**Kick-off: guided pneumatic cylinder drive**

A firm that rents out packaging-line modules needs a guided air cylinder to push, stop and clamp packs of food. Its units go from site to site. Strangers set them up, overload them and wash them daily with water and mild cleaner.

**Duty**
- Stroke 80 mm, +2/-0, at up to 0.5 m/s.
- Carry 40 kg, centred at the pushing face, lying level or upright.
- Push with 530 N at 6 bar while carrying that load level.
- Sag no more than 0.6 mm at full stroke.
- Stop that load at both ends without outside shock absorbers. Some sites run at 10 bar.
- Cylinder rated for 12 bar and proved at 18.
- Pushing face at least 65 x 30 mm, replaceable, and kind to packs.

**Fit**
- Retracted, at most 330 long, 135 wide and 120 mm high with air fittings, loose cable aside. At most 5 kg.
- It lies on a flat bed that runs on under the moving end. Four M8 screws, 40 mm along by 54 mm across, with 12 h7 centring sleeves standing 2.5 mm proud. Some machines hold it from above on the same pattern.
- G1/4 air connections for 6 mm tube. A 24 V PNP signal when extended, on a three-pin M8 plug.
- The machine supplies guards and a dump valve.

**Hard use**
- No adjuster may come out under pressure, however far it is turned.
- Guide wear parts must be renewable without opening the pressure cylinder.
- Upper surfaces should drain. Grease must be NSF H1.

We expect 500 a year. This is a premium product: life comes before price. We are a machine shop that makes pneumatic drives. We have no foundry or moulding machines, this volume won't pay for casting dies, and assembly is by hand at a bench.

**Design reasoning**

**What the load asks for**

The hard case is level, at full stroke, with 40 kg (392 N) at the pushing face. It sets the guide, the friction and so the bore. Stopping that mass from 0.5 m/s sets the ends of the cylinder.

**Decisions**

1. **Separate the guide from the thrust.** A single 16 mm piston rod carrying the load would bend about 1.1 mm, against 0.6 allowed. Two 20 mm guide rods therefore carry the load, and the piston rod only pushes. All three meet in a yoke. The piston rod's socket there has 0.2 mm of float, so the rod finds its own line.

2. **Put the cylinder behind the guide housing.** One body with bore and guides side by side would be shorter, but a scored bore would then scrap the whole milled body. Here the barrel is a separate 110 mm length. The guide rods pass beside it at 88 mm pitch, with 5.5 mm of air between rod and barrel. Retracted length is 299 mm.

3. **Guide rods and bushes.** The bush centres are 70 mm apart and the pushing face ends up 152 mm ahead of the front pair.
   - Front pair: 392 x (152 + 70) / 70 = 1,243 N. Rear pair: 851 N.
   - Each front bush sees 622 N on 20 x 20 mm, or 1.6 MPa.
   - Bending: F a²(a + L) / 3EI = 0.22 mm for two 20 mm rods. Running play is 0.04 mm nominal; 0.07 mm, allowed for once the bushes are pressed in, adds 0.19 mm at the face. With 16 mm rods the sum would be 0.73 mm, which fails.
   - Ball bushes would drag less, but they carry shocks on small contact points. Wrapped PTFE-lined bushes spread them, and run on stainless rods.

4. **Housing length of 100 mm.** Greased, at an assumed friction of 0.08, the guide drags with about 170 N. With 20 mm less housing the drag would rise to about 220 N and the push would fall below 530 N.

5. **Bore of 40 mm.** The push needs 530 + 170 + about 40 N for the seals = 740 N. At 6 bar a 40 mm bore gives 754 N and a 32 mm bore 483 N. The return stroke has 633 N before friction.

6. **Air cushions at both ends.** The moving 42 kg brings ½ x 42 x 0.5² = 5.2 J. A 20 mm boss on each side of the piston enters a floating seal over the last 20 mm and traps the air. The mean pressure is then (5.2 J / 0.02 m + 754 - 210 N) / 942 mm² = 8.5 bar. Half the length would need a mean of 11.3 bar, which leaves the peak no room under the cylinder's 12 bar rating. Rubber buffers alone would have to take all 5.2 J. Here polyurethane rings take only the remainder, and stand 1 mm proud of the piston's metal.

7. **Needles that can't come out.** Trapped air leaves past a needle with a 0.5 mm pitch. Two turns open give π/4 x (2.5² - 2²) = 1.8 mm². After three turns its head meets a pressed ring, which a circlip backs up. An O-ring on the head holds the setting by friction.

8. **Barrel and ends.** The barrel is 6063-T6, honed and hard anodised. Between bore and screw thread 3.9 mm of wall remains. At the 18 bar proof pressure that gives 1.8 x 40 / (2 x 3.9) = 9 MPa. Four M6 screws at each end sit on the 38 mm square of ISO 15552.

9. **Clearance over the bed.** The barrel stands 0.5 mm clear. The yoke's outline lies 0.8 mm inside the housing's, so it clears the bed when the rods sag by 0.4 mm.

10. **Pushing face.** An HDPE pad, 77 x 38 x 19 mm, sits on an aluminium adapter. A tongue stops it turning and one M10 screw holds it, sunk 0.4 mm. Two dowels put the adapter back in the same place after a change of tooling.

11. **Signal and air.** A ring magnet in the piston trips a bought switch, which clamps to a fin along the barrel. A clip behind it grips the cable. Nothing electric moves. Two bought G1/4 flow valves throttle the exhaust, and their bodies swivel to suit the tubing.

12. **Regulated air.** A regulator locked at 6 bar comes with each unit and feeds the machine's 5/2 valve. Straight from a 10 bar main, the cushion's mean pressure would be (260 + 1,257 - 210) / 942 = 13.9 bar. For upright use a second regulator, locked at 1 bar and with free return flow, sits in the line that drives the load down. Neither regulator is in the model yet.
   - At 6 bar, with 412 N of weight helping and 40 N of seal drag, lowering would take a mean of (260 + 754 + 412 - 40) / 942 = 14.7 bar. It would also put about 11 bar on the front flow valve, rated for 10.
   - At 1 bar the mean is (260 + 126 + 412 - 40) / 942 = 8.0 bar, and the valve sees 4.7 bar. The price is a downward push of only 126 N besides the weight.

13. **Sleeve seats above and below.** The housing's top repeats the underside's threads and 12 mm sleeve seats. With threads alone, a unit held from above could shift 0.5 mm each way in 9 mm screw holes.

14. **Tops that drain.** The tops of yoke, adapter and pad fall 3 degrees from the middle to both sides, which is 2 mm at the pad's edge. Flat, they would hold water after every wash. The undersides match, so these parts fit either way up.

**Making 500 a year**

- Housing, barrel and cable clip: sawn from extrusions. The dies are cheap enough for this volume and give the sloping shoulders, the screw channels and the sensor fin. The housing's mounting faces are milled first and locate the rest. Its three rod bores are cut in one set-up, because the rods must run parallel.
- Rear cap, yoke, adapter, pad: milled from bar, plate or sheet.
- Guide rods and piston rod: stainless 304, from ground bar. Only ends, flats and sockets are cut before the final skim and polish.
- Piston halves, bosses and screw covers: turned 6061-T6. The bosses are hard anodised, as they run in a seal.
- Rod bush and wear ring: turned acetal. Needles and their retainers: turned stainless 303. Piston nut: turned steel, zinc plated.
- Bought: guide bushes, seals, O-rings, buffers, magnet, valves, regulators, switch, circlips, dowels and screws.

**Assembly**

1. Press the bushes into the housing and pack grease between the guide bushes. Fit wipers and seals, then needles, retainers and circlips.
2. Screw on the barrel.
3. Stack the piston on its rod and lock the nut. Push it in from the rear. The rod's 14.6 mm neck passes inside the seal's lips and a 15 degree ramp then opens them.
4. Fit the rear cap's seals, needle, retainer and circlip, then screw it on.
5. Slide in the guide rods from the front and screw on the yoke. An 8 mm key in each tail holds a guide rod, and a 13 mm spanner holds the piston rod.
6. Fit screw covers, dowels, adapter, pad, valves, clip and switch.
7. Test for leaks, then set speed, cushions and switch.

For new guide bushes or wipers, take off pad, adapter and the yoke's middle screw. The yoke then draws out with both guide rods, and the cylinder stays shut.

**Check against the brief**

| Target | Verdict |
|---|---|
| Stroke 80 +2/-0 | Met: 80.8 mm between buffers |
| 530 N with 40 kg | About 540 N worked out with grease; to be tested. Dry bushes could double the drag, and it would fall short: 530 + 340 + 40 = 910 N asks for a 50 mm bore. Before release, choose that or add a way to regrease the guide |
| 40 kg upright | Met for force at 6 bar: 754 N out and 633 N back, against about 450 N with the moving parts' weight and the seals. Missed for safety: once the air is dumped or a tube bursts, nothing holds the load up |
| Sag 0.6 mm | About 0.4 mm worked out; to be tested with the loosest bushes |
| 0.5 m/s, stopped at both ends | To be tested. Level at 6 bar, I estimate a peak just under 12 bar and 0.8 J left for the buffers |
| Same at 10 bar, or lowering 40 kg | To be tested with the regulators. They hold the cushion's mean at 8.5 bar on a 10 bar site and 8.0 bar when lowering, no more than level at 6 bar. Never leave them out: even at 0.2 m/s I estimate a peak just over the 12 bar rating, level at 10 bar or lowering at 6. Lowering 40 kg at 10 bar, the cushion would pass 17 bar. Strangers may still leave them out, so a safeguard against that has to be designed before release |
| 12 bar, proved at 18 | To be tested. At 18 bar I work out 9 MPa in the barrel's wall and 28 MPa in its screws, preload aside; their tightening torque is still to be worked out |
| Pushing face 65 x 30 | Met: 75 mm wide inside its chamfers, 36 mm high in the middle and 32 mm at the sides. One screw frees the pad. Whether it marks packs is to be tested on the buyer's own |
| 330 x 135 x 120 mm | Met: 299 x 120 x 105.5 mm |
| 5 kg | 4.5 kg estimated; to be weighed |
| Mounting | Met from below: M8 at 40 x 54 mm, with seats 2.6 mm deep for the 2.5 mm sleeves. Missed in part from above: threads and sleeve seats are the same there, but the plate must stop short of the front valve |
| Air and signal connections | Met: G1/4 ports, 6 mm push-in valves, PNP switch with three-pin M8 plug. Switching point to be tested |
| Captive adjusters | Met for the cushion needles; to be tested for the knobs of the bought flow valves and regulators |
| Guide service | Met: all eight barrel screws stay in |
| Drainage | Missed in part: yoke, adapter and pad drain, but the housing's top is mostly flat, as is the rear valve's seat, and the needle recesses and the housing's open M8 threads and sleeve seats hold water. Plug threads and seats when unused |
| NSF H1 grease | Met for bore, seals, rods and guide, where it is specified. Not shown for the grease inside bought valves and regulators: get their makers' word |
| Daily washing | To be tested, above all the wipers that keep water out of the guide bushes |
| Life and overload | Not shown. Ask the buyer how many strokes and what overload to expect, then run guide, seals and cushions to them |
| Cost | Not costed |

Other weak spots: screw heads in the end faces collect dirt and need plugs, which the model lacks. The wall between mounting threads and barrel screw holes is 0.8 mm; its strength with the M8 screws fully tightened must be worked out before release. The gap behind the yoke closes to 10 mm, so it needs the machine's guard.

**Still to do**

The model below has none of these changes yet. All three hold up its release, as does everything marked "before release" above.

1. For upright use, fit a pilot-operated check valve in the port that carries the load. Branch its pilot line off between the 5/2 valve and the second regulator, whose reduced pressure may not open it. It needs a hand vent for trapped air and must fit under 120 mm.
2. Ask the buyer whether the plates that hold the unit from above can clear the front valve.
3. Cap the needle recesses. Above the rear circlip's groove only 0.9 mm of bore is left, too little to grip a plug, so the needle valve has to be set deeper. Ask the buyer to accept the housing's flat top, which mounting needs, and the rear valve's flat seat, which its sealing ring needs.

design.py (build123d, millimetres) builds the pieces and their assembly, and ends with product, the parts list, where each made piece names the folder of its shop programs. Its other words: bodies: what moves as one, the first standing still; joins: how the copies of a body hold; joints: a tree, each at 0 in the pose drawn; holds_by: the pair that keeps a setting, or hand, or load; stops: copies that meet at the end of a range; cables: drawn only; order: each copy with the way it comes from, and how far; show: about six seconds of the product at work; stands: false if it is held, hung or bolted down; mounted: what a wall, door or bench holds; carries: the load of its use; yearly: how many are made in a year; spec: the ratings, loads, sizes and flows of such a product; drives: what moves each axis; tools: tool points with their payload; tolerances: datums, sizes and fits that matter, by piece. Part 1 of 2:

FILE: design.py
"""Guided pneumatic cylinder, 40 mm bore and 80 mm stroke, with flow valves, switch and pusher pad.

x runs along the rods from the housing's rear face toward the pad. The cylinder is retracted.
"""
import math

from build123d import *


# Cylinder
BORE, STROKE = 40, 80
HEIGHT = 58  # of the housing, over its milled mounting faces
AXIS_Z = HEIGHT / 2
EDGE = 0.3  # broken edge
LEAD = 0.5  # lead-in of bores and spigots
PLAY = 0.05  # running and slip fits, off the shaft
TIGHT = 0.04  # press fits in metal, onto the shaft
LIP = 0.5  # a seal's lip stands this far into what it presses on
DRILL_POINT = 140
DRAIN_ANGLE = 3  # fall of the tops of yoke, adapter and pad, from the middle to both sides
PITCH = {3: 0.5, 4: 0.7, 6: 1, 8: 1.25, 10: 1.5}  # ISO 261, coarse
TAP_DRILL = {3: 2.5, 6: 5, 8: 6.8, 10: 8.5}
TAP_RUN_OUT = 3  # pitches of drilled hole under a thread

# Guide housing
HOUSING_L, HOUSING_W = 100, 120
FLAT_W = 70  # flat of the top and the underside
SHOULDER_DROP, SHOULDER_R, SIDE_R = 7, 90, 7
GUIDE_PITCH = 88
MOUNT_M, MOUNT_X, MOUNT_ALONG = 8, 38.5, 40
MOUNT_ACROSS = 54
MOUNT_DEPTH = 14  # the same four threads are in the underside
CENTRING_D, CENTRING_DEPTH = 12, 2.6  # H7 seats round the threads, above and below, for the machine's 12 h7 centring sleeves
RECESS_D = 26  # takes a wiper, or the rod seal and the flange of its bush
WIPER_H, WIPER_PROUD = 5, 1.5
ROD_SEAL_H = 8
ROD_SEAL_TO = WIPER_PROUD + ROD_SEAL_H  # its wiper's lip is flush with the housing
BEAD_D, BEAD_W, BEAD_IN = 28, 2, 2  # groove that a wiper or the rod seal snaps into

# Bushes. The guide rods run in wrapped, PTFE-lined bushes to ISO 3547: seats H7, rods f7
BUSH_WALL = 1.5
GUIDE_BUSH_L, GUIDE_BUSH_LEAD, GUIDE_BUSH_JOINT, GUIDE_PLAY = 20, 1, 0.3, 0.04
ROD_BUSH_L, BUSH_TIGHT = 20, 0.08
BUSH_OVER = 0.1  # of the rod bush's free bore, which closes by BUSH_TIGHT in its seat and then has 0.07 of play
FLANGE_D, FLANGE_T = 25.5, 1.5  # trapped under the rod seal

# Barrel with its sensor rail, and rear cap
BARREL_H = HEIGHT - 1  # barrel and cap stay clear of the machine's bed
BARREL_L, CROWN_R, CORNER_R = 110, 200, 7
BORE_LEAD, BORE_LEAD_ANGLE = 1.2, 30
TIE_M, TIE_PITCH = 6, 38  # ISO 15552 pattern of the 40 mm bore
TIE_DEPTH, TIE_HOLE_D = 20, 6.4
TIE_HEAD_D, TIE_HEAD_DEPTH = 11, 7
HOUSING_SCREW_L, CAP_SCREW_L = 110, 40
RAIL_T, RAIL_H, RAIL_ROOT_R, RAIL_TOP_R = 2, 5, 0.8, 0.6
CAP_L, CAP_EDGE = 33, 1
CAP_FLAT_FROM, CAP_FLAT_TO, CAP_FLAT_DEPTH = 3.5, 27, 0.7  # seat of the rear valve
CAP_TOP = BARREL_H / 2 - CAP_FLAT_DEPTH

# Both covers: the housing's rear end and the cap
SPIGOT_L, SPIGOT_D = 4.5, BORE - 2 * PLAY
COVER_GROOVE_D, COVER_GROOVE_W, COVER_GROOVE_IN = 37.6, 2, 1.5  # for its O-ring
CHAMBER_D, CHAMBER_L = 23, 26.5  # takes the cushion boss
CUSHION_GROOVE_D, CUSHION_GROOVE_W, CUSHION_LIP, MOUTH_D = 28, 6, 2, 24
PORT_D, PORT_PITCH, PORT_DRILL = 13.16, 1.337, 11.8  # G1/4, ISO 228
PORT_DEPTH, PORT_DRILL_DEPTH, PORT_PASSAGE_D = 11, 13.5, 6.8
FRONT_PORT_X, REAR_PORT_X = 15.5, 14  # from the barrel's end
PORT_Y, NEEDLE_Y = 6.5, -8.5
DUCT_D, DUCT_Z = 2, 13.6  # from the spigot's face to the needle

# Cushion needle; heights in the cover are from the cylinder's axis
RETAINER_D, RETAINER_HOLE, RETAINER_T = 8, 4.5, 1.5  # its rim is knurled
CIRCLIP_GROOVE_D, CIRCLIP_GROOVE_W = 8.4, 0.9  # over the retainer, for a circlip 8 x 0.8 to DIN 472
CIRCLIP_T, CIRCLIP_W, CIRCLIP_LUG, CIRCLIP_EYE, CIRCLIP_GAP = 0.8, 1.1, 2.4, 1, 2.4
SEAT_Z, SEAT_D = 12, 2.5
NEEDLE_M, NEEDLE_PITCH, NEEDLE_DRILL = 5, 0.5, 4.5
NEEDLE_TAP_FROM, NEEDLE_TAP_TO = 19.8, 14
NEEDLE_BORE, NEEDLE_TRAVEL = 6, 1.5
TIP_D, TIP_L, SHANK_D, CONE_UP = 1.5, 2, 3, 1  # the cone, below and above its seat
THREAD_FROM, THREAD_TO, RELIEF_D = 2.8, 7.4, 4.2  # from the seat
HEAD_FROM, HEAD_TO = 8.5, 11  # from the seat
NEEDLE_GROOVE_D, NEEDLE_GROOVE_W = 4.4, 1.3  # for its O-ring
NECK_D, NECK_L, SLOT_W, SLOT_DEPTH = 4.2, 1.4, 1, 1.2  # the neck stays under the circlip, whose lugs let a 3 mm screwdriver pass
NEEDLE_LIFT = 2 * NEEDLE_PITCH  # two turns open, the setting for full load
NEEDLE_GROOVE_Z = (HEAD_FROM + HEAD_TO) / 2
RETAINER_Z = SEAT_Z + HEAD_TO + NEEDLE_TRAVEL
CIRCLIP_Z = RETAINER_Z + RETAINER_T

# Piston; lengths of a half are from the piston's middle
MAGNET_D, MAGNET_BORE, MAGNET_T = 35, 22, 4  # each within 0.1
MAGNET_PLAY, MAGNET_GAP = 0.3, 1.2  # along its pocket, and over the hubs, where two O-rings carry it
HUB_D, HUB_L = MAGNET_BORE - 2 * MAGNET_GAP, (MAGNET_T + MAGNET_PLAY) / 2
BAND_SEAT_D, BAND_SEAT_TO = 36, 3.3
LAND_D, LAND_TO = 39.3, 4.5
SEAL_GROOVE_D, SEAL_GROOVE_TO, HALF_L = 32, 8, 9.1
PISTON_SEAL_H = 3.25
BUFFER_SEAT_D, BUFFER_SEAT_DEPTH, BUFFER_T = 30, 1.5, 2.5
STEM_GROOVE_D, STEM_GROOVE_W = 12.4, 2  # for its O-ring
BAND_W, BAND_SLIT = 6.4, 1.5
BOSS_D, BOSS_L, BOSS_BORE, BOSS_FLOOR = 20, 26.5, 16.5, 4  # cushions over the last 20 mm
BOSS_NECK_D, BOSS_NOSE_D, BOSS_NOSE_L = 17, 18.6, 3
NUT_D, NUT_L, NUT_THREAD_L, NUT_DRILL, NUT_DRILL_L, NUT_HEX, NUT_PILOT = 15.5, 22, 14, 8.8, 16, 6, 6.1
HALF_FLOOR = HALF_L - BUFFER_SEAT_DEPTH
PISTON_X = -BARREL_L + SPIGOT_L + BUFFER_T + HALF_FLOOR
TRAVEL = round(BARREL_L - 2 * (SPIGOT_L + BUFFER_T + HALF_FLOOR), 1)  # from buffer to buffer, inside the stroke's tolerance of +2/-0

# Sections of the bought seals
SEAL_RELIEF = 1.2  # of a seal's body over its rod, on the diameter
WIPE, WIPE_L = 0.8, 2.5  # grip and length of a wiper's lip
WIPER_TIGHT = 0.3  # in its recess
CUP_DEPTH, CUP_W, CUP_LIP_T = 3.2, 0.75, 1.25  # the rod seal's U
BEAD_PLAY = 0.6
PISTON_CUP_FLOOR, PISTON_CUP_W, PISTON_CUP_LIP_T = 1.6, 0.6, 0.7
CUSHION_FLOAT, CUSHION_FLOOR, CUSHION_FEET, CUSHION_FOOT_H = 1, 2.5, 6, 1.2
BUFFER_PLAY, BUFFER_WAYS, AIRWAY_W = 0.2, 4, 3
COVER_RING, STEM_RING, NEEDLE_RING = (37.5, 1.5), (10, 1.5), (4.2, 1)  # O-rings, bore and cord
MAGNET_RING, SCREW_COVER_RING = (19.5, 1.5), (16, 1)

# Rods and yoke
GAP, YOKE_T = 10, 15
YOKE_INSET = 0.8  # clears the machine's bed when the extended rods sag by 0.4 under full load
GUIDE_D, GUIDE_OVERHANG, TAIL_R = 20, 88, 1.5
TAIL_HEX, TAIL_HEX_L, TAIL_PILOT, TAIL_PILOT_L = 8, 8, 8.2, 10  # a key in its tail holds a guide rod against its screw
ROD_D, ROD_END = 16, 1
ROD_SOCKET = 2.5  # depth of the rods in the yoke
ROD_FLOAT = 0.2  # lets the piston rod find its own line
ROD_M, ROD_TAP_DEPTH, ROD_HOLE_D, ROD_SCREW_L = 8, 19, 8.5, 20
ROD_FLATS, ROD_FLATS_L = 13, ROD_SOCKET + 7  # for a standard spanner behind the yoke
ROD_NECK_D, ROD_RAMP_ANGLE = 14.6, 15  # the flats pass inside the rod seal's lips, and a ramp then opens these
STEM_D, STEM_PITCH, STEM_THREAD_L, STEM_IN_NUT = 10, 1.25, 15, 12
STEM_PLAY = 0.02  # centres the piston
COVER_D = 18
COVER_SEAT_DEPTH, COVER_SINK = 9.2, 0.2  # a cover lies just under the yoke's face, so that the adapter seats on the yoke alone
COVER_L, COVER_BORE, COVER_LID = COVER_SEAT_DEPTH - COVER_SINK, 14, 0.8
COVER_ROOT_D, COVER_SLOT_W, COVER_RING_Z, COVER_PRY_Z = 16.4, 1.3, 3, 7.3  # grooves for its O-ring and for a screwdriver
PRY_PITCH, PRY_DEPTH = 71, 4.5  # a conical notch in the wall of each cover's seat, under the adapter
M8_HEAD_D, ROD_HEAD_DEPTH = 14, 8.5
YOKE_X = HOUSING_L + GAP
ROD_FRONT = YOKE_X + ROD_SOCKET
GUIDE_L = GUIDE_OVERHANG + ROD_FRONT
ROD_RAMP_L = (ROD_D - PLAY - ROD_NECK_D) / 2 / math.tan(math.radians(ROD_RAMP_ANGLE))
ROD_SHOULDER = PISTON_X + HALF_FLOOR + BOSS_FLOOR
ROD_L = ROD_FRONT - ROD_SHOULDER
STEM_L = 2 * (HALF_FLOOR + BOSS_FLOOR) + STEM_IN_NUT

# Adapter and pad
TOOL_W = 77
ADAPTER_T, ADAPTER_H, ADAPTER_CORNER = 12, 51, 6
TONGUE_T, TONGUE_H = 6, 19
ADAPTER_M, ADAPTER_PITCH, ADAPTER_HEAD_DEPTH, ADAPTER_SCREW_L = 8, 48, 10, 20
DOWEL_D, DOWEL_L, DOWEL_Z = 5, 12, 17
DOWEL_IN_YOKE, DOWEL_IN_ADAPTER = 7, 6  # depths of the reamed holes
DOWEL_DRILL, DOWEL_RUN_OUT, DOWEL_TIGHT, DOWEL_SLIP = 4.8, 1, 0.02, 0.03
PAD_T, PAD_H, PAD_R, PAD_EDGE = 19, 38, 4, 1
PAD_M, PAD_HEAD_D, PAD_HEX, PAD_SINK = 10, 20, 6, 0.4  # DIN 7991
PAD_SCREW_L, PAD_HOLE_D, PAD_HEX_DEPTH = 30, 10.5, 4.4
ADAPTER_X = YOKE_X + YOKE_T
PAD_X = ADAPTER_X + ADAPTER_T

# Flow valve; heights are from the port's face
WASHER_D, WASHER_T = 17, 1.5
VALVE_HEX, VALVE_HEX_TO, VALVE_HEX_D = 17, 8, 18.6
VALVE_BODY_D, VALVE_BAND_D, VALVE_BAND_FROM, VALVE_BODY_TO = 17.4, 18, 27, 34
VALVE_TOP_HEX, VALVE_TOP_HEX_TO, VALVE_COLLAR_D, VALVE_COLLAR_BORE, VALVE_TOP = 13, 36, 12.8, 10, 38
VALVE_STEM_D, KNOB_D, KNOB_FROM, KNOB_TO = 5.5, 9.6, 40, 47.5
KNOB_FLUTES, FLUTE_R, FLUTE_DEPTH = 20, 1.2, 0.1  # the knurl of knob and plug
OUTLET_Z, OUTLET_D, OUTLET_L = 23, 13, 23.5
RELEASE_D, RELEASE_T, RELEASE_TO, TUBE_D = 10.5, 1.6, 26.8, 6
RIM_D, RIM_PROUD = 10, 0.8  # of the steel sleeve behind the release ring
VALVE_STUD_L, VALVE_CORE_D, VALVE_BORE, VALVE_WAY_D, VALVE_RING_D = 7.5, 12, 7, 4, 14.4
VALVE_BEVEL, VALVE_BAND_RAMP = 0.8, 2
VALVE_COLLAR_DEPTH, VALVE_RING_H, KNOB_GRIP = 3, 6, 3
VALVE_TIP_Z, VALVE_CONE_Z = 19, 26  # its needle
COLLET_D, COLLET_BARB_D, COLLET_FROM, COLLET_TO, TUBE_DEPTH, TUBE_PLAY = 8, 9, 2.5, 5, 14, 0.2  # the push-in fitting
KNOB_SLOT_L, KNOB_SLOT_ANGLE = 8, 45
FRONT_SWIVEL, REAR_SWIVEL = -15, 56

# Switch, jaw and cable clip; heights are from the barrel's top
SWITCH_X, SWITCH_L, SWITCH_FACE, SWITCH_BACK, SWITCH_H, SWITCH_R, SWITCH_END_R = -22, 35, -12, -5.5, 15, 1.5, 1.2
JAW_X, JAW_L, JAW_BACK, JAW_LIP, JAW_TOP = -17.8, 10, 5.5, 2, 19
JAW_M, JAW_SCREW_Z, JAW_HEAD_D = 4, 9.5, 7.8
JAW_SCREW_L, JAW_HEAD_DEPTH, JAW_HOLE_D, JAW_BEVEL = 16, 1.5, 4.3, 2
JAW_RELIEF, JAW_HEEL, JAW_HEEL_GAP = 0.5, 2, 0.1  # the foot meets the rail before the heel meets the switch
LAMP_X, LAMP_L, LAMP_H = -31, 3, 3.5
CLIP_X, CLIP_L, CLIP_NEAR, CLIP_RIDGE = -53.5, 20, -11.3, 2.5
CLIP_LOW, CLIP_EAVE, CLIP_HIGH = 6.5, 7.8, 9.8
CLIP_FAR, CLIP_FAR_H, CLIP_PLAY = 5.5, 5.5, 0.4
CLIP_M, CLIP_SCREW_L, CLIP_SCREW_Z = 3, 4, 3  # set screw on the far side
RIDER_GAP = 0.1  # of switch and clip over the barrel
CABLE_D, CABLE_Y, CABLE_Z = 3, -8.3, 6
CHANNEL_D, THROAT_W, THROAT_L = 2.8, 2.5, 0.9  # the cable snaps through the throat and is gripped in the channel
THROAT_TILT, THROAT_FLARE = 35, 20

# Plug, M8 x 1 to IEC 61076-2-104
PLUG_AT, PLUG_ANGLE = (26.5, -75), 14
BOOT_L, BOOT_TAIL_D, BOOT_TAIL_L, BOOT_D = 29, 6.6, 17, 8.8
RIB_PITCH, RIB_GAP, TAIL_RIBS, GRIP_RIBS = 2, 0.6, 3, 5
SLEEVE_D, SLEEVE_L, SLEEVE_BEVEL, PLUG_M, PLUG_THREAD_L = 10, 7, 0.8, 8, 7.5
PLUG_CUP_D, PIN_D, PIN_L, PIN_CIRCLE, PINS = 6.2, 1, 6.5, 3.4, 3

GUIDES = [(-GUIDE_PITCH / 2, 0), (GUIDE_PITCH / 2, 0)]
TIES = [(y * TIE_PITCH / 2, z * TIE_PITCH / 2) for y, z in ((-1, 1), (1, 1), (1, -1), (-1, -1))]
MOUNTS = [(MOUNT_X + k * MOUNT_ALONG, y * MOUNT_ACROSS / 2) for k, y in ((0, -1), (1, -1), (1, 1), (0, 1))]
ADAPTER_SCREWS = [(-ADAPTER_PITCH / 2, 0), (ADAPTER_PITCH / 2, 0)]
DOWELS = [(-ADAPTER_PITCH / 2, -DOWEL_Z), (ADAPTER_PITCH / 2, DOWEL_Z)]
PRY_NOTCHES = [(-PRY_PITCH / 2, 0), (PRY_PITCH / 2, 0)]
CENTRE = [(0, 0)]
ON_BASE = (Align.CENTER, Align.CENTER, Align.MIN)


def cone_depth(d):
    """Length of a drill's point."""
    return d / 2 / math.tan(math.radians(DRILL_POINT / 2))


def half_section(*corners):
    """Half of a round piece's section about z, from (diameter, z) corners."""
    with BuildSketch(Plane.XZ) as section:
        Polygon(*[(d / 2, z) for d, z in corners], align=None)
    return section.sketch


def ahead(x, spots=CENTRE):
    """Places at (y, z) spots on a face at x that looks forward."""
    return [Location((x, y, z), (0, 90, 0)) for y, z in spots]


def behind(x, spots=CENTRE):
    """Places at (y, z) spots on a face at x that looks back."""
    return [Location((x, y, z), (0, -90, 0)) for y, z in spots]


def bore(places, *steps):
    """Cuts a stepped hole of (diameter, depth) corners into the face at each place."""
    floor = [(0, steps[-1][1])] if steps[-1][0] else []
    section = half_section((0, 0), *[(d, -depth) for d, depth in (*steps, *floor)])
    for place in places:
        revolve(place * section, Axis.Z.located(place), mode=Mode.SUBTRACT)


def mouth(d, lead=LEAD):
    return (d + 2 * lead, 0), (d, lead)


def grooved(d, root, start, width):
    """The corners of a groove in a bore or a shaft of diameter d."""
    return (d, start), (root, start), (root, start + width), (d, start + width)


def drilled(d, depth):
    """The blind end of a drilled hole."""
    return (d, depth), (0, depth + cone_depth(d))


def drill_depth(m, depth):
    return depth + TAP_RUN_OUT * PITCH[m]


def blind_thread(m, depth):
    return *mouth(m, EDGE), (m, depth), (TAP_DRILL[m], depth), *drilled(TAP_DRILL[m], drill_depth(m, depth))


def dowel_hole(d, depth):
    return *mouth(d, EDGE), (d, depth), (DOWEL_DRILL, depth), *drilled(DOWEL_DRILL, depth + DOWEL_RUN_OUT)


def housing_outline(inset=0):
    """Flat top and underside, shoulders that shed water, and rounded sides."""
    flat, top, side = FLAT_W / 2, HEIGHT / 2 - inset, HOUSING_W / 2 - inset
    with BuildSketch(Plane.YZ) as outline:
        with BuildLine():
            Line((-flat, top), (flat, top))
            RadiusArc((flat, top), (side, top - SHOULDER_DROP), SHOULDER_R)
            Line((side, top - SHOULDER_DROP), (side, SHOULDER_DROP - top))
            RadiusArc((side, SHOULDER_DROP - top), (flat, -top), SHOULDER_R)
            Line((flat, -top), (-flat, -top))
            RadiusArc((-flat, -top), (-side, SHOULDER_DROP - top), SHOULDER_R)
            Line((-side, SHOULDER_DROP - top), (-side, top - SHOULDER_DROP))
            RadiusArc((-side, top - SHOULDER_DROP), (-flat, top), SHOULDER_R)
        make_face()
        fillet(vertices().filter_by(lambda v: abs(v.X) > flat + 1), SIDE_R)
    return outline.sketch


def ridged(w, h, mode=Mode.ADD):
    """Draws an outline whose top falls to both sides, to drain. The underside matches, so that the part fits either way up."""
    eave = (h - w * math.tan(math.radians(DRAIN_ANGLE))) / 2
    Polygon((-w / 2, -eave), (0, -h / 2), (w / 2, -eave), (w / 2, eave), (0, h / 2), (-w / 2, eave), align=None, mode=mode)


def yoke_outline():
    """The housing's outline, drawn in and ridged."""
    with BuildSketch(Plane.YZ) as outline:
        add(Plane.YZ.to_local_coords(housing_outline(YOKE_INSET)))
        ridged(HOUSING_W, HEIGHT - 2 * YOKE_INSET, Mode.INTERSECT)
    return outline.sketch


def barrel_outline():
    """A square with crowned faces and rounded corners."""
    behind_axis = CROWN_R - BARREL_H / 2
    corner = (math.sqrt(2 * CROWN_R**2 - behind_axis**2) - behind_axis) / 2
    corners = [(-corner, corner), (corner, corner), (corner, -corner), (-corner, -corner)]
    with BuildSketch(Plane.YZ) as outline:
        with BuildLine():
            for start, end in zip(corners, corners[1:] + corners[:1]):
                RadiusArc(start, end, CROWN_R)
        make_face()
        fillet(vertices(), CORNER_R)
    return outline.sketch


def barrel_section():
    """The extruded outline, with the sensor rail as a fin on top."""
    with BuildSketch(Plane.YZ) as section:
        add(Plane.YZ.to_local_coords(barrel_outline()))
        Rectangle(RAIL_T, BARREL_H / 2 + RAIL_H, align=(Align.CENTER, Align.MIN))
        fillet(vertices().group_by(Axis.Y)[-2], RAIL_ROOT_R)
        fillet(vertices().group_by(Axis.Y)[-1], RAIL_TOP_R)
    return section.sketch


def cover_end(port_x, top):
    """What housing and cap share at the barrel's end, x = 0: spigot, cushion chamber, port and needle valve."""
    groove_to = COVER_GROOVE_IN + COVER_GROOVE_W
    spigot = half_section((0, 0), (SPIGOT_D, 0), (SPIGOT_D, COVER_GROOVE_IN), (COVER_GROOVE_D, COVER_GROOVE_IN), (COVER_GROOVE_D, groove_to),
                          (SPIGOT_D, groove_to), (SPIGOT_D, SPIGOT_L - EDGE), (SPIGOT_D - 2 * EDGE, SPIGOT_L), (0, SPIGOT_L))
    revolve(behind(0)[0] * spigot, Axis.X)
    seal_to = CUSHION_LIP + CUSHION_GROOVE_W
    bore(behind(-SPIGOT_L), *mouth(MOUTH_D, EDGE), (MOUTH_D, CUSHION_LIP), (CUSHION_GROOVE_D, CUSHION_LIP), (CUSHION_GROOVE_D, seal_to),
         (CHAMBER_D, seal_to), (CHAMBER_D, CHAMBER_L))
    bore([Pos(port_x, PORT_Y, top)], *mouth(PORT_D, EDGE), (PORT_D, PORT_DEPTH), (PORT_DRILL, PORT_DEPTH), (PORT_DRILL, PORT_DRILL_DEPTH),
         (PORT_PASSAGE_D, PORT_DRILL_DEPTH + cone_depth(PORT_DRILL - PORT_PASSAGE_D)), (PORT_PASSAGE_D, top))
    bore([Pos(port_x, NEEDLE_Y, top)], *mouth(RETAINER_D, EDGE), *grooved(RETAINER_D, CIRCLIP_GROOVE_D, top - CIRCLIP_Z - CIRCLIP_GROOVE_W, CIRCLIP_GROOVE_W),
         (RETAINER_D, top - RETAINER_Z), (NEEDLE_BORE + 2 * EDGE, top - RETAINER_Z),
         (NEEDLE_BORE, top - RETAINER_Z + EDGE), (NEEDLE_BORE, top - NEEDLE_TAP_FROM), (NEEDLE_M, top - NEEDLE_TAP_FROM), (NEEDLE_M, top - NEEDLE_TAP_TO),
         (NEEDLE_DRILL, top - NEEDLE_TAP_TO), (NEEDLE_DRILL, top - SEAT_Z), (SEAT_D, top - SEAT_Z), (SEAT_D, top))
    bore(behind(-SPIGOT_L, [(NEEDLE_Y, DUCT_Z)]), (DUCT_D, 0), (DUCT_D, SPIGOT_L + port_x))


def make_housing():
    with BuildPart() as housing:
        extrude(housing_outline(), HOUSING_L, dir=(1, 0, 0))
        chamfer(faces().sort_by(Axis.X)[0].edges() + faces().sort_by(Axis.X)[-1].edges(), EDGE)
        cover_end(FRONT_PORT_X, HEIGHT / 2)
        guide_seat, rod_seat, seal_to = GUIDE_D + 2 * BUSH_WALL, ROD_D + 2 * BUSH_WALL, ROD_SEAL_TO + FLANGE_T
        bore(ahead(HOUSING_L, GUIDES) + behind(0, GUIDES), *mouth(RECESS_D), *grooved(RECESS_D, BEAD_D, BEAD_IN, BEAD_W), (RECESS_D, WIPER_H),
             (guide_seat + 2 * LEAD, WIPER_H), (guide_seat, WIPER_H + LEAD), (guide_seat, HOUSING_L / 2))
        bore(ahead(HOUSING_L), *mouth(RECESS_D), *grooved(RECESS_D, BEAD_D, WIPER_PROUD + BEAD_IN, BEAD_W), (RECESS_D, seal_to),
             (rod_seat + 2 * EDGE, seal_to), (rod_seat, seal_to + EDGE), (rod_seat, HOUSING_L))
        bore(ahead(HOUSING_L, TIES), *mouth(TIE_HEAD_D, EDGE), (TIE_HEAD_D, TIE_HEAD_DEPTH), (TIE_HOLE_D, TIE_HEAD_DEPTH), (TIE_HOLE_D, HOUSING_L))
        top = [Pos(x, y, HEIGHT / 2) for x, y in MOUNTS]
        bore(top + [Rot(180, 0, 0) * place for place in top], *mouth(CENTRING_D, EDGE), (CENTRING_D, CENTRING_DEPTH),
             *[(d, CENTRING_DEPTH + depth) for d, depth in blind_thread(MOUNT_M, MOUNT_DEPTH)])
    return housing.part


def make_barrel():
    with BuildPart() as barrel:
        extrude(barrel_section(), BARREL_L, dir=(1, 0, 0))
        flare = 2 * BORE_LEAD * math.tan(math.radians(BORE_LEAD_ANGLE))
        bore(ahead(BARREL_L) + behind(0), (BORE + flare, 0), (BORE, BORE_LEAD), (BORE, BARREL_L / 2))
        bore(ahead(BARREL_L, TIES) + behind(0, TIES), *mouth(TIE_M, EDGE), (TIE_M, TIE_DEPTH), (TAP_DRILL[TIE_M], TIE_DEPTH), (TAP_DRILL[TIE_M], BARREL_L / 2))
    return barrel.part


def make_rear_cap():
    with BuildPart() as cap:
        extrude(barrel_outline(), CAP_L, dir=(1, 0, 0))
        chamfer(faces().sort_by(Axis.X)[-1].edges(), CAP_EDGE)
        with Locations(((CAP_FLAT_FROM + CAP_FLAT_TO) / 2, 0, CAP_TOP)):
            Box(CAP_FLAT_TO - CAP_FLAT_FROM, BARREL_H, 2 * CAP_FLAT_DEPTH, align=ON_BASE, mode=Mode.SUBTRACT)
        cover_end(REAR_PORT_X, CAP_TOP)
        bore(ahead(CAP_L, TIES), *mouth(TIE_HEAD_D, EDGE), (TIE_HEAD_D, TIE_HEAD_DEPTH), (TIE_HOLE_D, TIE_HEAD_DEPTH), (TIE_HOLE_D, CAP_L))
    return cap.part


def make_rod_bush():
    """The flange's outer face lies on z = 0."""
    inner, outer = ROD_D + BUSH_OVER, ROD_D + 2 * BUSH_WALL + BUSH_TIGHT
    with BuildPart() as bush:
        revolve(half_section((inner + 2 * EDGE, 0), (FLANGE_D, 0), (FLANGE_D, FLANGE_T), (outer, FLANGE_T), (outer, ROD_BUSH_L - 2 * LEAD), (outer - 2 * EDGE, ROD_BUSH_L),
                             (inner + 2 * EDGE, ROD_BUSH_L), (inner, ROD_BUSH_L - EDGE), (inner, EDGE)), Axis.Z)
    return bush.part


def make_cushion_needle():
    """z = 0 is the circle on which the cone shuts."""
    head, flank = NEEDLE_BORE - 2 * PLAY, NEEDLE_GROOVE_W / 2
    with BuildPart() as needle:
        revolve(half_section((0, -TIP_L), (TIP_D, -TIP_L), (SHANK_D, CONE_UP), (SHANK_D, THREAD_FROM), (NEEDLE_M - 2 * EDGE, THREAD_FROM),
                             (NEEDLE_M, THREAD_FROM + EDGE), (NEEDLE_M, THREAD_TO), (RELIEF_D, THREAD_TO), (RELIEF_D, HEAD_FROM), (head, HEAD_FROM),
                             (head, NEEDLE_GROOVE_Z - flank), (NEEDLE_GROOVE_D, NEEDLE_GROOVE_Z - flank), (NEEDLE_GROOVE_D, NEEDLE_GROOVE_Z + flank),
                             (head, NEEDLE_GROOVE_Z + flank), (head, HEAD_TO), (NECK_D, HEAD_TO), (NECK_D, HEAD_TO + NECK_L), (0, HEAD_TO + NECK_L)), Axis.Z)
        with Locations((0, 0, HEAD_TO + NECK_L - SLOT_DEPTH)):
            Box(NEEDLE_BORE, SLOT_W, SLOT_DEPTH, align=ON_BASE, mode=Mode.SUBTRACT)
    return needle.part


def make_needle_retainer():
    with BuildPart() as ring:
        Cylinder((RETAINER_D + TIGHT) / 2, RETAINER_T, align=ON_BASE)
        chamfer(edges().group_by(Axis.Z)[0], EDGE)
        Hole(RETAINER_HOLE / 2)
    return ring.part


def make_piston_half():
    """z = 0 is the piston's middle."""
    groove_from = HALF_FLOOR - STEM_GROOVE_W
    with BuildPart() as half:
        revolve(half_section((STEM_D + 2 * EDGE, 0), (HUB_D - 2 * EDGE, 0), (HUB_D, EDGE), (HUB_D, HUB_L), (BAND_SEAT_D, HUB_L), (BAND_SEAT_D, BAND_SEAT_TO),
                             (LAND_D, BAND_SEAT_TO), (LAND_D, LAND_TO), (SEAL_GROOVE_D, LAND_TO), (SEAL_GROOVE_D, SEAL_GROOVE_TO), (LAND_D, SEAL_GROOVE_TO),
                             (LAND_D, HALF_L - LEAD), (LAND_D - 2 * LEAD, HALF_L), (BUFFER_SEAT_D, HALF_L), (BUFFER_SEAT_D, HALF_FLOOR),
                             (STEM_GROOVE_D + 2 * EDGE, HALF_FLOOR), (STEM_GROOVE_D, HALF_FLOOR - EDGE), (STEM_GROOVE_D, groove_from), (STEM_D, groove_from), (STEM_D, EDGE)), Axis.Z)
    return half.part


def make_cushion_boss():
    with BuildPart() as boss:
        revolve(half_section((STEM_D + 2 * EDGE, 0), (BOSS_NECK_D, 0), (BOSS_NECK_D, BUFFER_SEAT_DEPTH), (BOSS_D, BUFFER_SEAT_DEPTH), (BOSS_D, BOSS_L - BOSS_NOSE_L),
                             (BOSS_NOSE_D, BOSS_L), (BOSS_BORE + 2 * EDGE, BOSS_L), (BOSS_BORE, BOSS_L - EDGE), (BOSS_BORE, BOSS_FLOOR),
                             (STEM_D + 2 * LEAD, BOSS_FLOOR), (STEM_D, BOSS_FLOOR - LEAD), (STEM_D, EDGE)), Axis.Z)
    return boss.part


def make_wear_ring():
    with BuildPart() as ring:
        Cylinder((BORE - 2 * PLAY) / 2, BAND_W, align=ON_BASE)
        chamfer(edges().filter_by(GeomType.CIRCLE), EDGE)
        Hole(BAND_SEAT_D / 2)
        with Locations((0, BORE / 2, 0)):
            Box(BAND_SLIT, BORE / 2, BAND_W, align=ON_BASE, mode=Mode.SUBTRACT)
    return ring.part


def make_piston_nut():
    with BuildPart() as nut:
        Cylinder(NUT_D / 2, NUT_L, align=ON_BASE)
        chamfer(edges().filter_by(GeomType.CIRCLE), LEAD)
        bore([Rot(180, 0, 0)], *mouth(STEM_D, EDGE), (STEM_D, NUT_THREAD_L), (NUT_DRILL, NUT_THREAD_L), *drilled(NUT_DRILL, NUT_DRILL_L))
        Hole(NUT_PILOT / 2)
        with BuildSketch(Plane.XY.offset(NUT_L)):
            RegularPolygon(NUT_HEX / 2, 6, major_radius=False)
        extrude(amount=NUT_DRILL_L - NUT_L, mode=Mode.SUBTRACT)
    return nut.part


def make_piston_rod():
    """z = 0 is the shoulder that the piston is clamped to."""
    d, stem, neck_from = ROD_D - PLAY, STEM_D - STEM_PLAY, ROD_L - ROD_FLATS_L
    with BuildPart() as rod:
        revolve(half_section((0, -STEM_L), (stem - 2 * ROD_END, -STEM_L), (stem, ROD_END - STEM_L), (stem, 0), (d - 2 * EDGE, 0), (d, EDGE),
                             (d, neck_from - ROD_RAMP_L), (ROD_NECK_D, neck_from), (ROD_NECK_D, ROD_L - EDGE), (ROD_NECK_D - 2 * EDGE, ROD_L), (0, ROD_L)), Axis.Z)
        bore([Pos(0, 0, ROD_L)], *blind_thread(ROD_M, ROD_TAP_DEPTH))
        with Locations((0, 0, neck_from)), GridLocations(1, ROD_FLATS + ROD_D, 1, 2):
            Box(ROD_D, ROD_D, ROD_FLATS_L, align=ON_BASE, mode=Mode.SUBTRACT)
    return rod.part


def make_guide_rod():
    """z = 0 is the tail."""
    with BuildPart() as rod:
        Cylinder((GUIDE_D - GUIDE_PLAY) / 2, GUIDE_L, align=ON_BASE)
        fillet(edges().group_by(Axis.Z)[0], TAIL_R)
        chamfer(edges().group_by(Axis.Z)[-1], EDGE)
        bore([Pos(0, 0, GUIDE_L)], *blind_thread(ROD_M, ROD_TAP_DEPTH))
        bore([Rot(180, 0, 0)], *mouth(TAIL_PILOT, ROD_END), *drilled(TAIL_PILOT, TAIL_PILOT_L))
        with BuildSketch():
            RegularPolygon(TAIL_HEX / 2, 6, major_radius=False)
        extrude(amount=TAIL_HEX_L, mode=Mode.SUBTRACT)
    return rod.part


def make_yoke():
    with BuildPart() as yoke:
        extrude(yoke_outline(), YOKE_T, dir=(1, 0, 0))
        chamfer(faces().sort_by(Axis.X)[0].edges() + faces().sort_by(Axis.X)[-1].edges(), EDGE)
        bore(behind(0, GUIDES), *mouth(GUIDE_D, EDGE), (GUIDE_D, ROD_SOCKET))
        bore(behind(0), *mouth(ROD_NECK_D + ROD_FLOAT, EDGE), (ROD_NECK_D + ROD_FLOAT, ROD_SOCKET))
        bore(ahead(YOKE_T, GUIDES), *mouth(COVER_D, EDGE), (COVER_D, COVER_SEAT_DEPTH), (ROD_HOLE_D, COVER_SEAT_DEPTH), (ROD_HOLE_D, YOKE_T))
        bore(ahead(YOKE_T, PRY_NOTCHES), (2 * PRY_DEPTH, 0), (0, PRY_DEPTH))
        bore(ahead(YOKE_T), *mouth(M8_HEAD_D, EDGE), (M8_HEAD_D, ROD_HEAD_DEPTH), (ROD_HOLE_D, ROD_HEAD_DEPTH), (ROD_HOLE_D, YOKE_T))
        bore(ahead(YOKE_T, ADAPTER_SCREWS), *mouth(ADAPTER_M, EDGE), (ADAPTER_M, YOKE_T))
        bore(ahead(YOKE_T, DOWELS), *dowel_hole(DOWEL_D - DOWEL_TIGHT, DOWEL_IN_YOKE))
    return yoke.part


def make_screw_cover():
    """A cup over a guide rod's screw; z = 0 is its rim."""
    d = COVER_D - 2 * PLAY
    grooves = [corner for z in (COVER_RING_Z, COVER_PRY_Z) for corner in grooved(d, COVER_ROOT_D, z - COVER_SLOT_W / 2, COVER_SLOT_W)]
    with BuildPart() as cover:
        revolve(half_section((COVER_BORE, 0), (d - 2 * LEAD, 0), (d, 2 * LEAD), *grooves, (d, COVER_L - LEAD), (d - 2 * LEAD, COVER_L), (0, COVER_L),
                             (0, COVER_L - COVER_LID), (COVER_BORE, COVER_L - COVER_LID)), Axis.Z)
    return cover.part


def adapter_outline():
    with BuildSketch(Plane.YZ) as outline:
        ridged(TOOL_W, ADAPTER_H)
        chamfer(vertices().filter_by(lambda v: abs(v.X) > 1), ADAPTER_CORNER)
    return outline.sketch


def make_adapter():
    thick = ADAPTER_T + TONGUE_T
    with BuildPart() as adapter:
        extrude(adapter_outline(), ADAPTER_T, dir=(1, 0, 0))
        with BuildSketch(Plane.YZ.offset(ADAPTER_T)):
            Rectangle(TOOL_W, TONGUE_H - 2 * PLAY)
        extrude(amount=TONGUE_T)
        chamfer(faces().sort_by(Axis.X)[-1].edges().filter_by(Axis.Y), EDGE)
        bore(ahead(thick, ADAPTER_SCREWS), *mouth(M8_HEAD_D, EDGE), (M8_HEAD_D, ADAPTER_HEAD_DEPTH), (ROD_HOLE_D, ADAPTER_HEAD_DEPTH), (ROD_HOLE_D, thick))
        bore(ahead(thick), *mouth(PAD_M, EDGE), (PAD_M, thick))
        bore(behind(0, DOWELS), *dowel_hole(DOWEL_D + DOWEL_SLIP, DOWEL_IN_ADAPTER))
    return adapter.part


def pad_outline():
    with BuildSketch(Plane.YZ) as outline:
        ridged(TOOL_W, PAD_H)
        fillet(vertices().filter_by(lambda v: abs(v.X) > 1), PAD_R)
    return outline.sketch


def make_pad():
    with BuildPart() as pad:
        extrude(pad_outline(), PAD_T, dir=(1, 0, 0))
        chamfer(faces().sort_by(Axis.X)[-1].edges(), PAD_EDGE)
        with BuildSketch(Plane.YZ):
            Rectangle(TOOL_W, TONGUE_H)
        extrude(amount=TONGUE_T, mode=Mode.SUBTRACT)
        with Locations(Plane.YZ.offset(PAD_T)):
            CounterSinkHole(PAD_HOLE_D / 2, PAD_HEAD_D / 2 + PAD_SINK, counter_sink_angle=90)
    return pad.part


def clip_section():
    """A snap-in channel for the switch's cable beside a slot for the rail; z = 0 is the barrel's top."""
    near, far = -RAIL_T / 2, RAIL_T / 2 + CLIP_PLAY
    throat, flare = THROAT_W / 2, THROAT_W / 2 + CABLE_D * math.tan(math.radians(THROAT_FLARE))
    with BuildSketch(Plane.YZ) as section:
        Polygon((CLIP_NEAR, RIDER_GAP), (near - RAIL_ROOT_R, RIDER_GAP), (near, RIDER_GAP + RAIL_ROOT_R), (near, RAIL_H), (far, RAIL_H),
                (far, RIDER_GAP + RAIL_ROOT_R), (far + RAIL_ROOT_R, RIDER_GAP), (CLIP_FAR, RIDER_GAP), (CLIP_FAR, CLIP_FAR_H), (CLIP_RIDGE, CLIP_HIGH),
                (CABLE_Y, CLIP_EAVE), (CABLE_Y, CLIP_LOW), (CLIP_NEAR, CLIP_LOW), align=None)
        with Locations(Location((CABLE_Y, CABLE_Z), THROAT_TILT)):
            Circle(CHANNEL_D / 2, mode=Mode.SUBTRACT)
            Polygon((throat, 0), (throat, THROAT_L), (flare, THROAT_L + CABLE_D), (-flare, THROAT_L + CABLE_D), (-throat, THROAT_L), (-throat, 0),
                    align=None, mode=Mode.SUBTRACT)
    return section.sketch


def make_cable_clip():
    with BuildPart() as clip:
        extrude(clip_section(), CLIP_L / 2, both=True)
        with Locations(Location((0, CLIP_FAR, CLIP_SCREW_Z), (-90, 0, 0))):
            Hole(CLIP_M / 2, CLIP_FAR)
    return clip.part


# Bought bushes, seals, magnet and pad screw

def make_guide_bush():
    """As it sits in its seat; its joint lies at -y, away from the load."""
    outer, length = GUIDE_D + 2 * BUSH_WALL, GUIDE_BUSH_L
    with BuildPart() as bush:
        revolve(half_section((GUIDE_D + 2 * EDGE, 0), (outer - 2 * EDGE, 0), (outer, GUIDE_BUSH_LEAD), (outer, length - GUIDE_BUSH_LEAD), (outer - 2 * EDGE, length),
                             (GUIDE_D + 2 * EDGE, length), (GUIDE_D, length - EDGE), (GUIDE_D, EDGE)), Axis.Z)
        with Locations((0, -outer / 2, 0)):
            Box(GUIDE_BUSH_JOINT, outer, length, align=ON_BASE, mode=Mode.SUBTRACT)
    return bush.part


def make_guide_wiper():
    """z = 0 is the heel; the lip points outward."""
    bead, bead_to, lip, body, outer = BEAD_D - BEAD_PLAY, WIPER_H - BEAD_IN, WIPER_H + WIPER_PROUD, GUIDE_D + SEAL_RELIEF, RECESS_D + WIPER_TIGHT
    with BuildPart() as wiper:
        revolve(half_section((body, 0), (RECESS_D - 2 * EDGE, 0), (RECESS_D, bead_to - BEAD_W), (bead, bead_to - LEAD), (bead, bead_to), (outer, bead_to),
                             (outer, WIPER_H + LEAD), (RECESS_D - WIPER_PROUD, lip - LEAD), (body, lip), (GUIDE_D - WIPE, lip), (body, lip - WIPE_L)), Axis.Z)
    return wiper.part


def make_rod_seal():
    """The sealing lips open toward z = 0; the wiper's lip points outward."""
    bead, bead_to, lip, body, mid = BEAD_D - BEAD_PLAY, ROD_SEAL_H - BEAD_IN, ROD_SEAL_H + WIPER_PROUD, ROD_D + SEAL_RELIEF, (ROD_D + RECESS_D) / 2
    with BuildPart() as seal:
        revolve(half_section((ROD_D - 2 * LIP, 2 * LEAD), (ROD_D + 2 * CUP_LIP_T, LEAD), (mid - CUP_W, CUP_DEPTH), (mid + CUP_W, CUP_DEPTH),
                             (RECESS_D - 2 * CUP_LIP_T, 0), (RECESS_D + 2 * LIP, 0), (RECESS_D, bead_to - BEAD_W), (bead, bead_to - LEAD), (bead, bead_to),
                             (RECESS_D, bead_to), (RECESS_D, ROD_SEAL_H), (mid, ROD_SEAL_H), (body, lip), (ROD_D - WIPE, lip), (body, lip - WIPE_L),
                             (body, ROD_SEAL_H / 2)), Axis.Z)
    return seal.part


def make_piston_seal():
    """A U-cup; z = 0 is its heel."""
    mid, h = (SEAL_GROOVE_D + BORE) / 2, PISTON_SEAL_H
    with BuildPart() as seal:
        revolve(half_section((SEAL_GROOVE_D + LIP, 0), (LAND_D, 0), (LAND_D, PISTON_CUP_FLOOR - LEAD), (BORE + 2 * LIP, h - LEAD), (BORE - 2 * PISTON_CUP_LIP_T, h),
                             (mid + PISTON_CUP_W, PISTON_CUP_FLOOR), (mid - PISTON_CUP_W, PISTON_CUP_FLOOR), (SEAL_GROOVE_D + 2 * PISTON_CUP_LIP_T, h),
                             (SEAL_GROOVE_D - LIP, h - LEAD)), Axis.Z)
    return seal.part


def make_cushion_seal():
    """Floats in its groove: the heel, z = 0, shuts under cushion pressure, and air from the port passes round it and between its feet."""
    h, outer, body = CUSHION_GROOVE_W - LEAD, CUSHION_GROOVE_D - CUSHION_FLOAT, BOSS_D + SEAL_RELIEF
    with BuildPart() as seal:
        revolve(half_section((body, 0), (outer, 0), (outer, h), (MOUTH_D + EDGE, h), (MOUTH_D - EDGE, CUSHION_FLOOR), (CHAMBER_D, CUSHION_FLOOR),
                             (body + LIP, h - LEAD), (BOSS_D - 2 * LIP, h - 2 * LEAD)), Axis.Z)
        with Locations((0, 0, h - CUSHION_FOOT_H)), PolarLocations((outer + MOUTH_D) / 4, CUSHION_FEET):
            Box(outer - MOUTH_D - LEAD, AIRWAY_W, CUSHION_FOOT_H, align=ON_BASE, mode=Mode.SUBTRACT)
    return seal.part


def make_buffer_ring():
    """Its inner lip lies under the cushion boss; grooves let the air past its face."""
    outer, inner = BUFFER_SEAT_D - BUFFER_PLAY, BOSS_D + 2 * BUFFER_PLAY
    with BuildPart() as ring:
        revolve(half_section((BOSS_NECK_D, 0), (outer, 0), (outer, BUFFER_T), (inner, BUFFER_T), (inner, BUFFER_SEAT_DEPTH), (BOSS_NECK_D, BUFFER_SEAT_DEPTH)), Axis.Z)
        with Locations((0, 0, BUFFER_SEAT_DEPTH)), PolarLocations((outer + inner) / 4, BUFFER_WAYS):
            Box(outer - inner, AIRWAY_W, BUFFER_T, align=ON_BASE, mode=Mode.SUBTRACT)
    return ring.part


def make_ring_magnet():
    with BuildPart() as magnet:
        Cylinder(MAGNET_D / 2, MAGNET_T)
        Hole(MAGNET_BORE / 2)
        chamfer(edges().filter_by(GeomType.CIRCLE), EDGE)
    return magnet.part


def make_pad_screw():
    head = (PAD_HEAD_D - PAD_M) / 2
    with BuildPart() as screw:
        revolve(half_section((0, 0), (PAD_HEAD_D, 0), (PAD_M, -head), (PAD_M, ROD_END - PAD_SCREW_L), (PAD_M - 2 * ROD_END, -PAD_SCREW_L), (0, -PAD_SCREW_L)), Axis.Z)
        with BuildSketch():
            RegularPolygon(PAD_HEX / 2, 6, major_radius=False)
        extrude(amount=-PAD_HEX_DEPTH, mode=Mode.SUBTRACT)
    return screw.part


# Bought flow valve; z = 0 is the port's face and the tube goes in from +x

def make_valve_screw():
    with BuildPart() as screw:
        with BuildSketch(Plane.XY.offset(WASHER_T)):
            RegularPolygon(VALVE_HEX / 2, 6, major_radius=False)
            Circle(VALVE_HEX_D / 2, mode=Mode.INTERSECT)
        extrude(amount=VALVE_HEX_TO - WASHER_T)
        with BuildSketch(Plane.XY.offset(VALVE_BODY_TO)):
            RegularPolygon(VALVE_TOP_HEX / 2, 6, major_radius=False)
        extrude(amount=VALVE_TOP_HEX_TO - VALVE_BODY_TO)
        revolve(half_section((0, -VALVE_STUD_L), (PORT_D - 2 * VALVE_BEVEL, -VALVE_STUD_L), (PORT_D, VALVE_BEVEL - VALVE_STUD_L), (PORT_D, WASHER_T),
                             (VALVE_CORE_D, WASHER_T), (VALVE_CORE_D, VALVE_TOP_HEX_TO), (VALVE_COLLAR_D, VALVE_TOP_HEX_TO), (VALVE_COLLAR_D, VALVE_TOP - EDGE),
                             (VALVE_COLLAR_D - 2 * EDGE, VALVE_TOP), (0, VALVE_TOP)), Axis.Z)
        bore([Pos(0, 0, VALVE_TOP)], (VALVE_COLLAR_BORE, 0), (VALVE_COLLAR_BORE, VALVE_COLLAR_DEPTH), (VALVE_STEM_D, VALVE_COLLAR_DEPTH),
             (VALVE_STEM_D, VALVE_TOP - VALVE_BAND_FROM), (VALVE_BORE, VALVE_TOP - VALVE_BAND_FROM), (VALVE_BORE, VALVE_TOP + VALVE_STUD_L))
        with Locations((0, 0, OUTLET_Z)), PolarLocations(0, 2, angular_range=180):
            Cylinder(VALVE_WAY_D / 2, VALVE_HEX, rotation=(0, 90, 0), mode=Mode.SUBTRACT)
    return screw.part


def make_valve_washer():
    with BuildPart() as washer:
        Cylinder(WASHER_D / 2, WASHER_T, align=ON_BASE)
        Hole(PORT_D / 2 + PLAY)
    return washer.part


def make_valve_body():
    ring_from = VALVE_BODY_TO - OUTLET_Z - VALVE_RING_H / 2
    with BuildPart() as body:
        revolve(half_section((0, VALVE_HEX_TO), (VALVE_BODY_D - 2 * LEAD, VALVE_HEX_TO), (VALVE_BODY_D, VALVE_HEX_TO + LEAD), (VALVE_BODY_D, VALVE_BAND_FROM),
                             (VALVE_BAND_D, VALVE_BAND_FROM + VALVE_BAND_RAMP), (VALVE_BAND_D, VALVE_BODY_TO - LEAD), (VALVE_BAND_D - 2 * LEAD, VALVE_BODY_TO),
                             (0, VALVE_BODY_TO)), Axis.Z)
        with BuildSketch(Plane.YZ), Locations((0, OUTLET_Z)):
            Circle(OUTLET_D / 2)
        extrude(amount=OUTLET_L)
        fillet(faces().sort_by(Axis.X)[-1].edges(), VALVE_BEVEL)
        bore([Pos(0, 0, VALVE_BODY_TO)], (VALVE_CORE_D, 0), (VALVE_CORE_D, ring_from), (VALVE_RING_D, ring_from), (VALVE_RING_D, ring_from + VALVE_RING_H),
             (VALVE_CORE_D, ring_from + VALVE_RING_H), (VALVE_CORE_D, VALVE_BODY_TO))
        bore(ahead(OUTLET_L, [(0, OUTLET_Z)]), (RIM_D - TIGHT, 0), (RIM_D - TIGHT, COLLET_FROM), (COLLET_BARB_D, COLLET_FROM), (COLLET_BARB_D, COLLET_TO), (TUBE_D, COLLET_TO),
             (TUBE_D, TUBE_DEPTH), (VALVE_WAY_D, TUBE_DEPTH), (VALVE_WAY_D, OUTLET_L))
    return body.part


def make_valve_sleeve():
    with BuildPart() as sleeve:
        with BuildSketch(Plane.YZ.offset(OUTLET_L - COLLET_FROM)), Locations((0, OUTLET_Z)):
            Circle(RIM_D / 2)
            Circle(COLLET_D / 2, mode=Mode.SUBTRACT)
        extrude(amount=COLLET_FROM + RIM_PROUD)
        fillet(faces().sort_by(Axis.X)[-1].outer_wire().edges(), LEAD)
    return sleeve.part


def make_valve_release_ring():
    hole, nose, barb = TUBE_D + TUBE_PLAY, OUTLET_L - COLLET_TO + 2 * LEAD, OUTLET_L - COLLET_FROM
    with BuildPart() as ring:
        section = half_section((hole, nose), (COLLET_D, nose), (COLLET_BARB_D - TUBE_PLAY, barb), (COLLET_D, barb), (COLLET_D, RELEASE_TO - RELEASE_T),
                               (RELEASE_D, RELEASE_TO - RELEASE_T), (RELEASE_D, RELEASE_TO - EDGE), (RELEASE_D - 2 * EDGE, RELEASE_TO),
                               (hole + 2 * LEAD, RELEASE_TO), (hole, RELEASE_TO - LEAD))
        place = ahead(0, [(0, OUTLET_Z)])[0]
        revolve(place * section, Axis.Z.located(place))
    return ring.part

def make_valve_needle():
    top = KNOB_FROM + KNOB_GRIP
    with BuildPart() as needle:
        revolve(half_section((0, VALVE_TIP_Z), (TIP_D, VALVE_TIP_Z), (SHANK_D, VALVE_CONE_Z), (VALVE_STEM_D, VALVE_BAND_FROM), (VALVE_STEM_D, top), (0, top)), Axis.Z)
    return needle.part


def make_valve_knob():
    with BuildPart() as knob:
        with Locations((0, 0, KNOB_FROM)):
            Cylinder(KNOB_D / 2, KNOB_TO - KNOB_FROM, align=ON_BASE)
        chamfer(edges().filter_by(GeomType.CIRCLE), LEAD)
        with BuildSketch(Plane.XY.offset(KNOB_FROM)), PolarLocations(KNOB_D / 2 + FLUTE_R - FLUTE_DEPTH, KNOB_FLUTES):
            Circle(FLUTE_R)
        extrude(amount=KNOB_TO - KNOB_FROM, mode=Mode.SUBTRACT)
        with Locations((0, 0, KNOB_FROM)):
            Cylinder((VALVE_STEM_D - TIGHT) / 2, KNOB_GRIP, align=ON_BASE, mode=Mode.SUBTRACT)
        with Locations((0, 0, KNOB_TO - SLOT_DEPTH)):
            Box(KNOB_SLOT_L, SLOT_W, SLOT_DEPTH, align=ON_BASE, rotation=(0, 0, KNOB_SLOT_ANGLE), mode=Mode.SUBTRACT)
    return knob.part


# Bought switch; y = 0 is the rail's middle and z = 0 the barrel's top

def switch_section():
    with BuildSketch(Plane.YZ) as section:
        with Locations((SWITCH_FACE, RIDER_GAP)):
            RectangleRounded(SWITCH_BACK - SWITCH_FACE, SWITCH_H - RIDER_GAP, SWITCH_R, align=Align.MIN)
    return section.sketch


def lamp_room():
    """The corner of the switch that its lamp's window fills."""
    with BuildSketch(Plane.YZ.offset(LAMP_X - LAMP_L / 2)) as room, Locations((SWITCH_FACE, SWITCH_H)):
        Rectangle(2 * LAMP_H, 2 * LAMP_H)
    return room.sketch


def make_switch():
    with BuildPart() as switch:
        extrude(Pos(SWITCH_X - SWITCH_L / 2) * switch_section(), SWITCH_L, dir=(1, 0, 0))
        fillet(faces().sort_by(Axis.X)[0].edges() + faces().sort_by(Axis.X)[-1].edges(), SWITCH_END_R)
        with Locations((JAW_X, -RAIL_T / 2, RAIL_ROOT_R + RIDER_GAP)):  # the pad that bears on the rail
            Box(JAW_L, -SWITCH_BACK, RAIL_H - RAIL_ROOT_R - RIDER_GAP, align=(Align.CENTER, Align.MAX, Align.MIN))
        extrude(lamp_room(), LAMP_L, dir=(1, 0, 0), mode=Mode.SUBTRACT)
        with Locations(Location((JAW_X, SWITCH_FACE, JAW_SCREW_Z), (90, 0, 0))):
            CounterBoreHole(JAW_HOLE_D / 2, JAW_HEAD_D / 2, JAW_HEAD_DEPTH)
    return switch.part


def make_switch_window():
    with BuildPart() as window:
        extrude(Pos(LAMP_X - LAMP_L / 2) * switch_section(), LAMP_L, dir=(1, 0, 0))
        extrude(lamp_room(), LAMP_L, dir=(1, 0, 0), mode=Mode.INTERSECT)
    return window.part


def make_switch_jaw():
    """The screw draws its foot against the rail, and its heel then bears on the switch's back."""
    relief, foot, over_rail = SWITCH_BACK + JAW_RELIEF, RAIL_ROOT_R + RIDER_GAP, RAIL_H + JAW_RELIEF
    heel, heel_z = SWITCH_BACK + JAW_HEEL_GAP, SWITCH_H - SWITCH_R - JAW_HEEL / 2
    with BuildPart() as jaw:
        with BuildSketch(Plane.YZ.offset(JAW_X)):
            Polygon((RAIL_T / 2, foot), (JAW_BACK - JAW_BEVEL, foot), (JAW_BACK, RAIL_H), (JAW_BACK, JAW_TOP - JAW_BEVEL / 2), (JAW_BACK - JAW_BEVEL, JAW_TOP),
                    (SWITCH_FACE, SWITCH_H + JAW_LIP), (SWITCH_FACE, SWITCH_H), (heel, SWITCH_H), (heel, heel_z), (relief, heel_z),
                    (relief, over_rail), (RAIL_T / 2, over_rail), align=None)
            fillet(vertices().group_by(Axis.X)[0], LEAD)
        extrude(amount=JAW_L / 2, both=True)
        with Locations(Location((JAW_X, 0, JAW_SCREW_Z), (90, 0, 0))):
            Hole(JAW_M / 2)
    return jaw.part


# The switch's moulded-on plug; z = 0 is where the cable enters

def make_plug_body():
    front = BOOT_L + LEAD + SLEEVE_L
    grooves = [start + (k + 0.5) * RIB_PITCH for start, count in ((LEAD, TAIL_RIBS), (BOOT_TAIL_L, GRIP_RIBS)) for k in range(count)]
    with BuildPart() as body:
        revolve(half_section((0, 0), (BOOT_TAIL_D, 0), (BOOT_D, BOOT_TAIL_L), (BOOT_D, BOOT_L), (PLUG_CUP_D, BOOT_L), (PLUG_CUP_D, front), (0, front)), Axis.Z)
        for z in grooves:
            root = BOOT_TAIL_D + (BOOT_D - BOOT_TAIL_D) * min(z / BOOT_TAIL_L, 1) - RIB_GAP
            revolve(half_section((root, z), (SLEEVE_D, z), (SLEEVE_D, z + RIB_GAP), (root, z + RIB_GAP)), Axis.Z, mode=Mode.SUBTRACT)
        with Locations((0, 0, front)), PolarLocations(PIN_CIRCLE / 2, PINS, angular_range=180, endpoint=True):
            Cylinder(PIN_D / 2, PIN_L, align=ON_BASE)
    return body.part


def make_plug_sleeve():
    start, front, end = BOOT_L + LEAD, BOOT_L + LEAD + SLEEVE_L, SLEEVE_D - 2 * SLEEVE_BEVEL
    with BuildPart() as sleeve:
        revolve(half_section((PLUG_CUP_D, start), (end, start), (SLEEVE_D, start + SLEEVE_BEVEL), (SLEEVE_D, front - SLEEVE_BEVEL), (end, front), (PLUG_M, front),
                             (PLUG_M, front + PLUG_THREAD_L - LEAD), (PLUG_M - 2 * LEAD, front + PLUG_THREAD_L), (PLUG_CUP_D, front + PLUG_THREAD_L)), Axis.Z)
        with BuildSketch(Plane.XY.offset(start)), PolarLocations(SLEEVE_D / 2 + FLUTE_R - FLUTE_DEPTH, KNOB_FLUTES, start_angle=180 / KNOB_FLUTES):
            Circle(FLUTE_R)
        extrude(amount=SLEEVE_L, mode=Mode.SUBTRACT)
    return sleeve.part


# Bought standard parts

def make_o_ring(d, cord):
    with BuildPart() as ring:
        Torus((d + cord) / 2, cord / 2)
    return ring.part


def make_cap_screw(m, length):
    """ISO 4762."""
    head_d, key = {6: (10, 5), 8: (13, 6)}[m]
    with BuildPart() as screw:
        revolve(half_section((0, -length), (m - 1.2, -length), (m, 0.6 - length), (m, 0), (head_d, 0), (head_d, 0.9 * m), (0.9 * head_d, m), (0, m)), Axis.Z)
        with BuildSketch(Plane.XY.offset(m)):
            RegularPolygon(key / 2, 6, major_radius=False)
        extrude(amount=-0.55 * m, mode=Mode.SUBTRACT)
    return screw.part
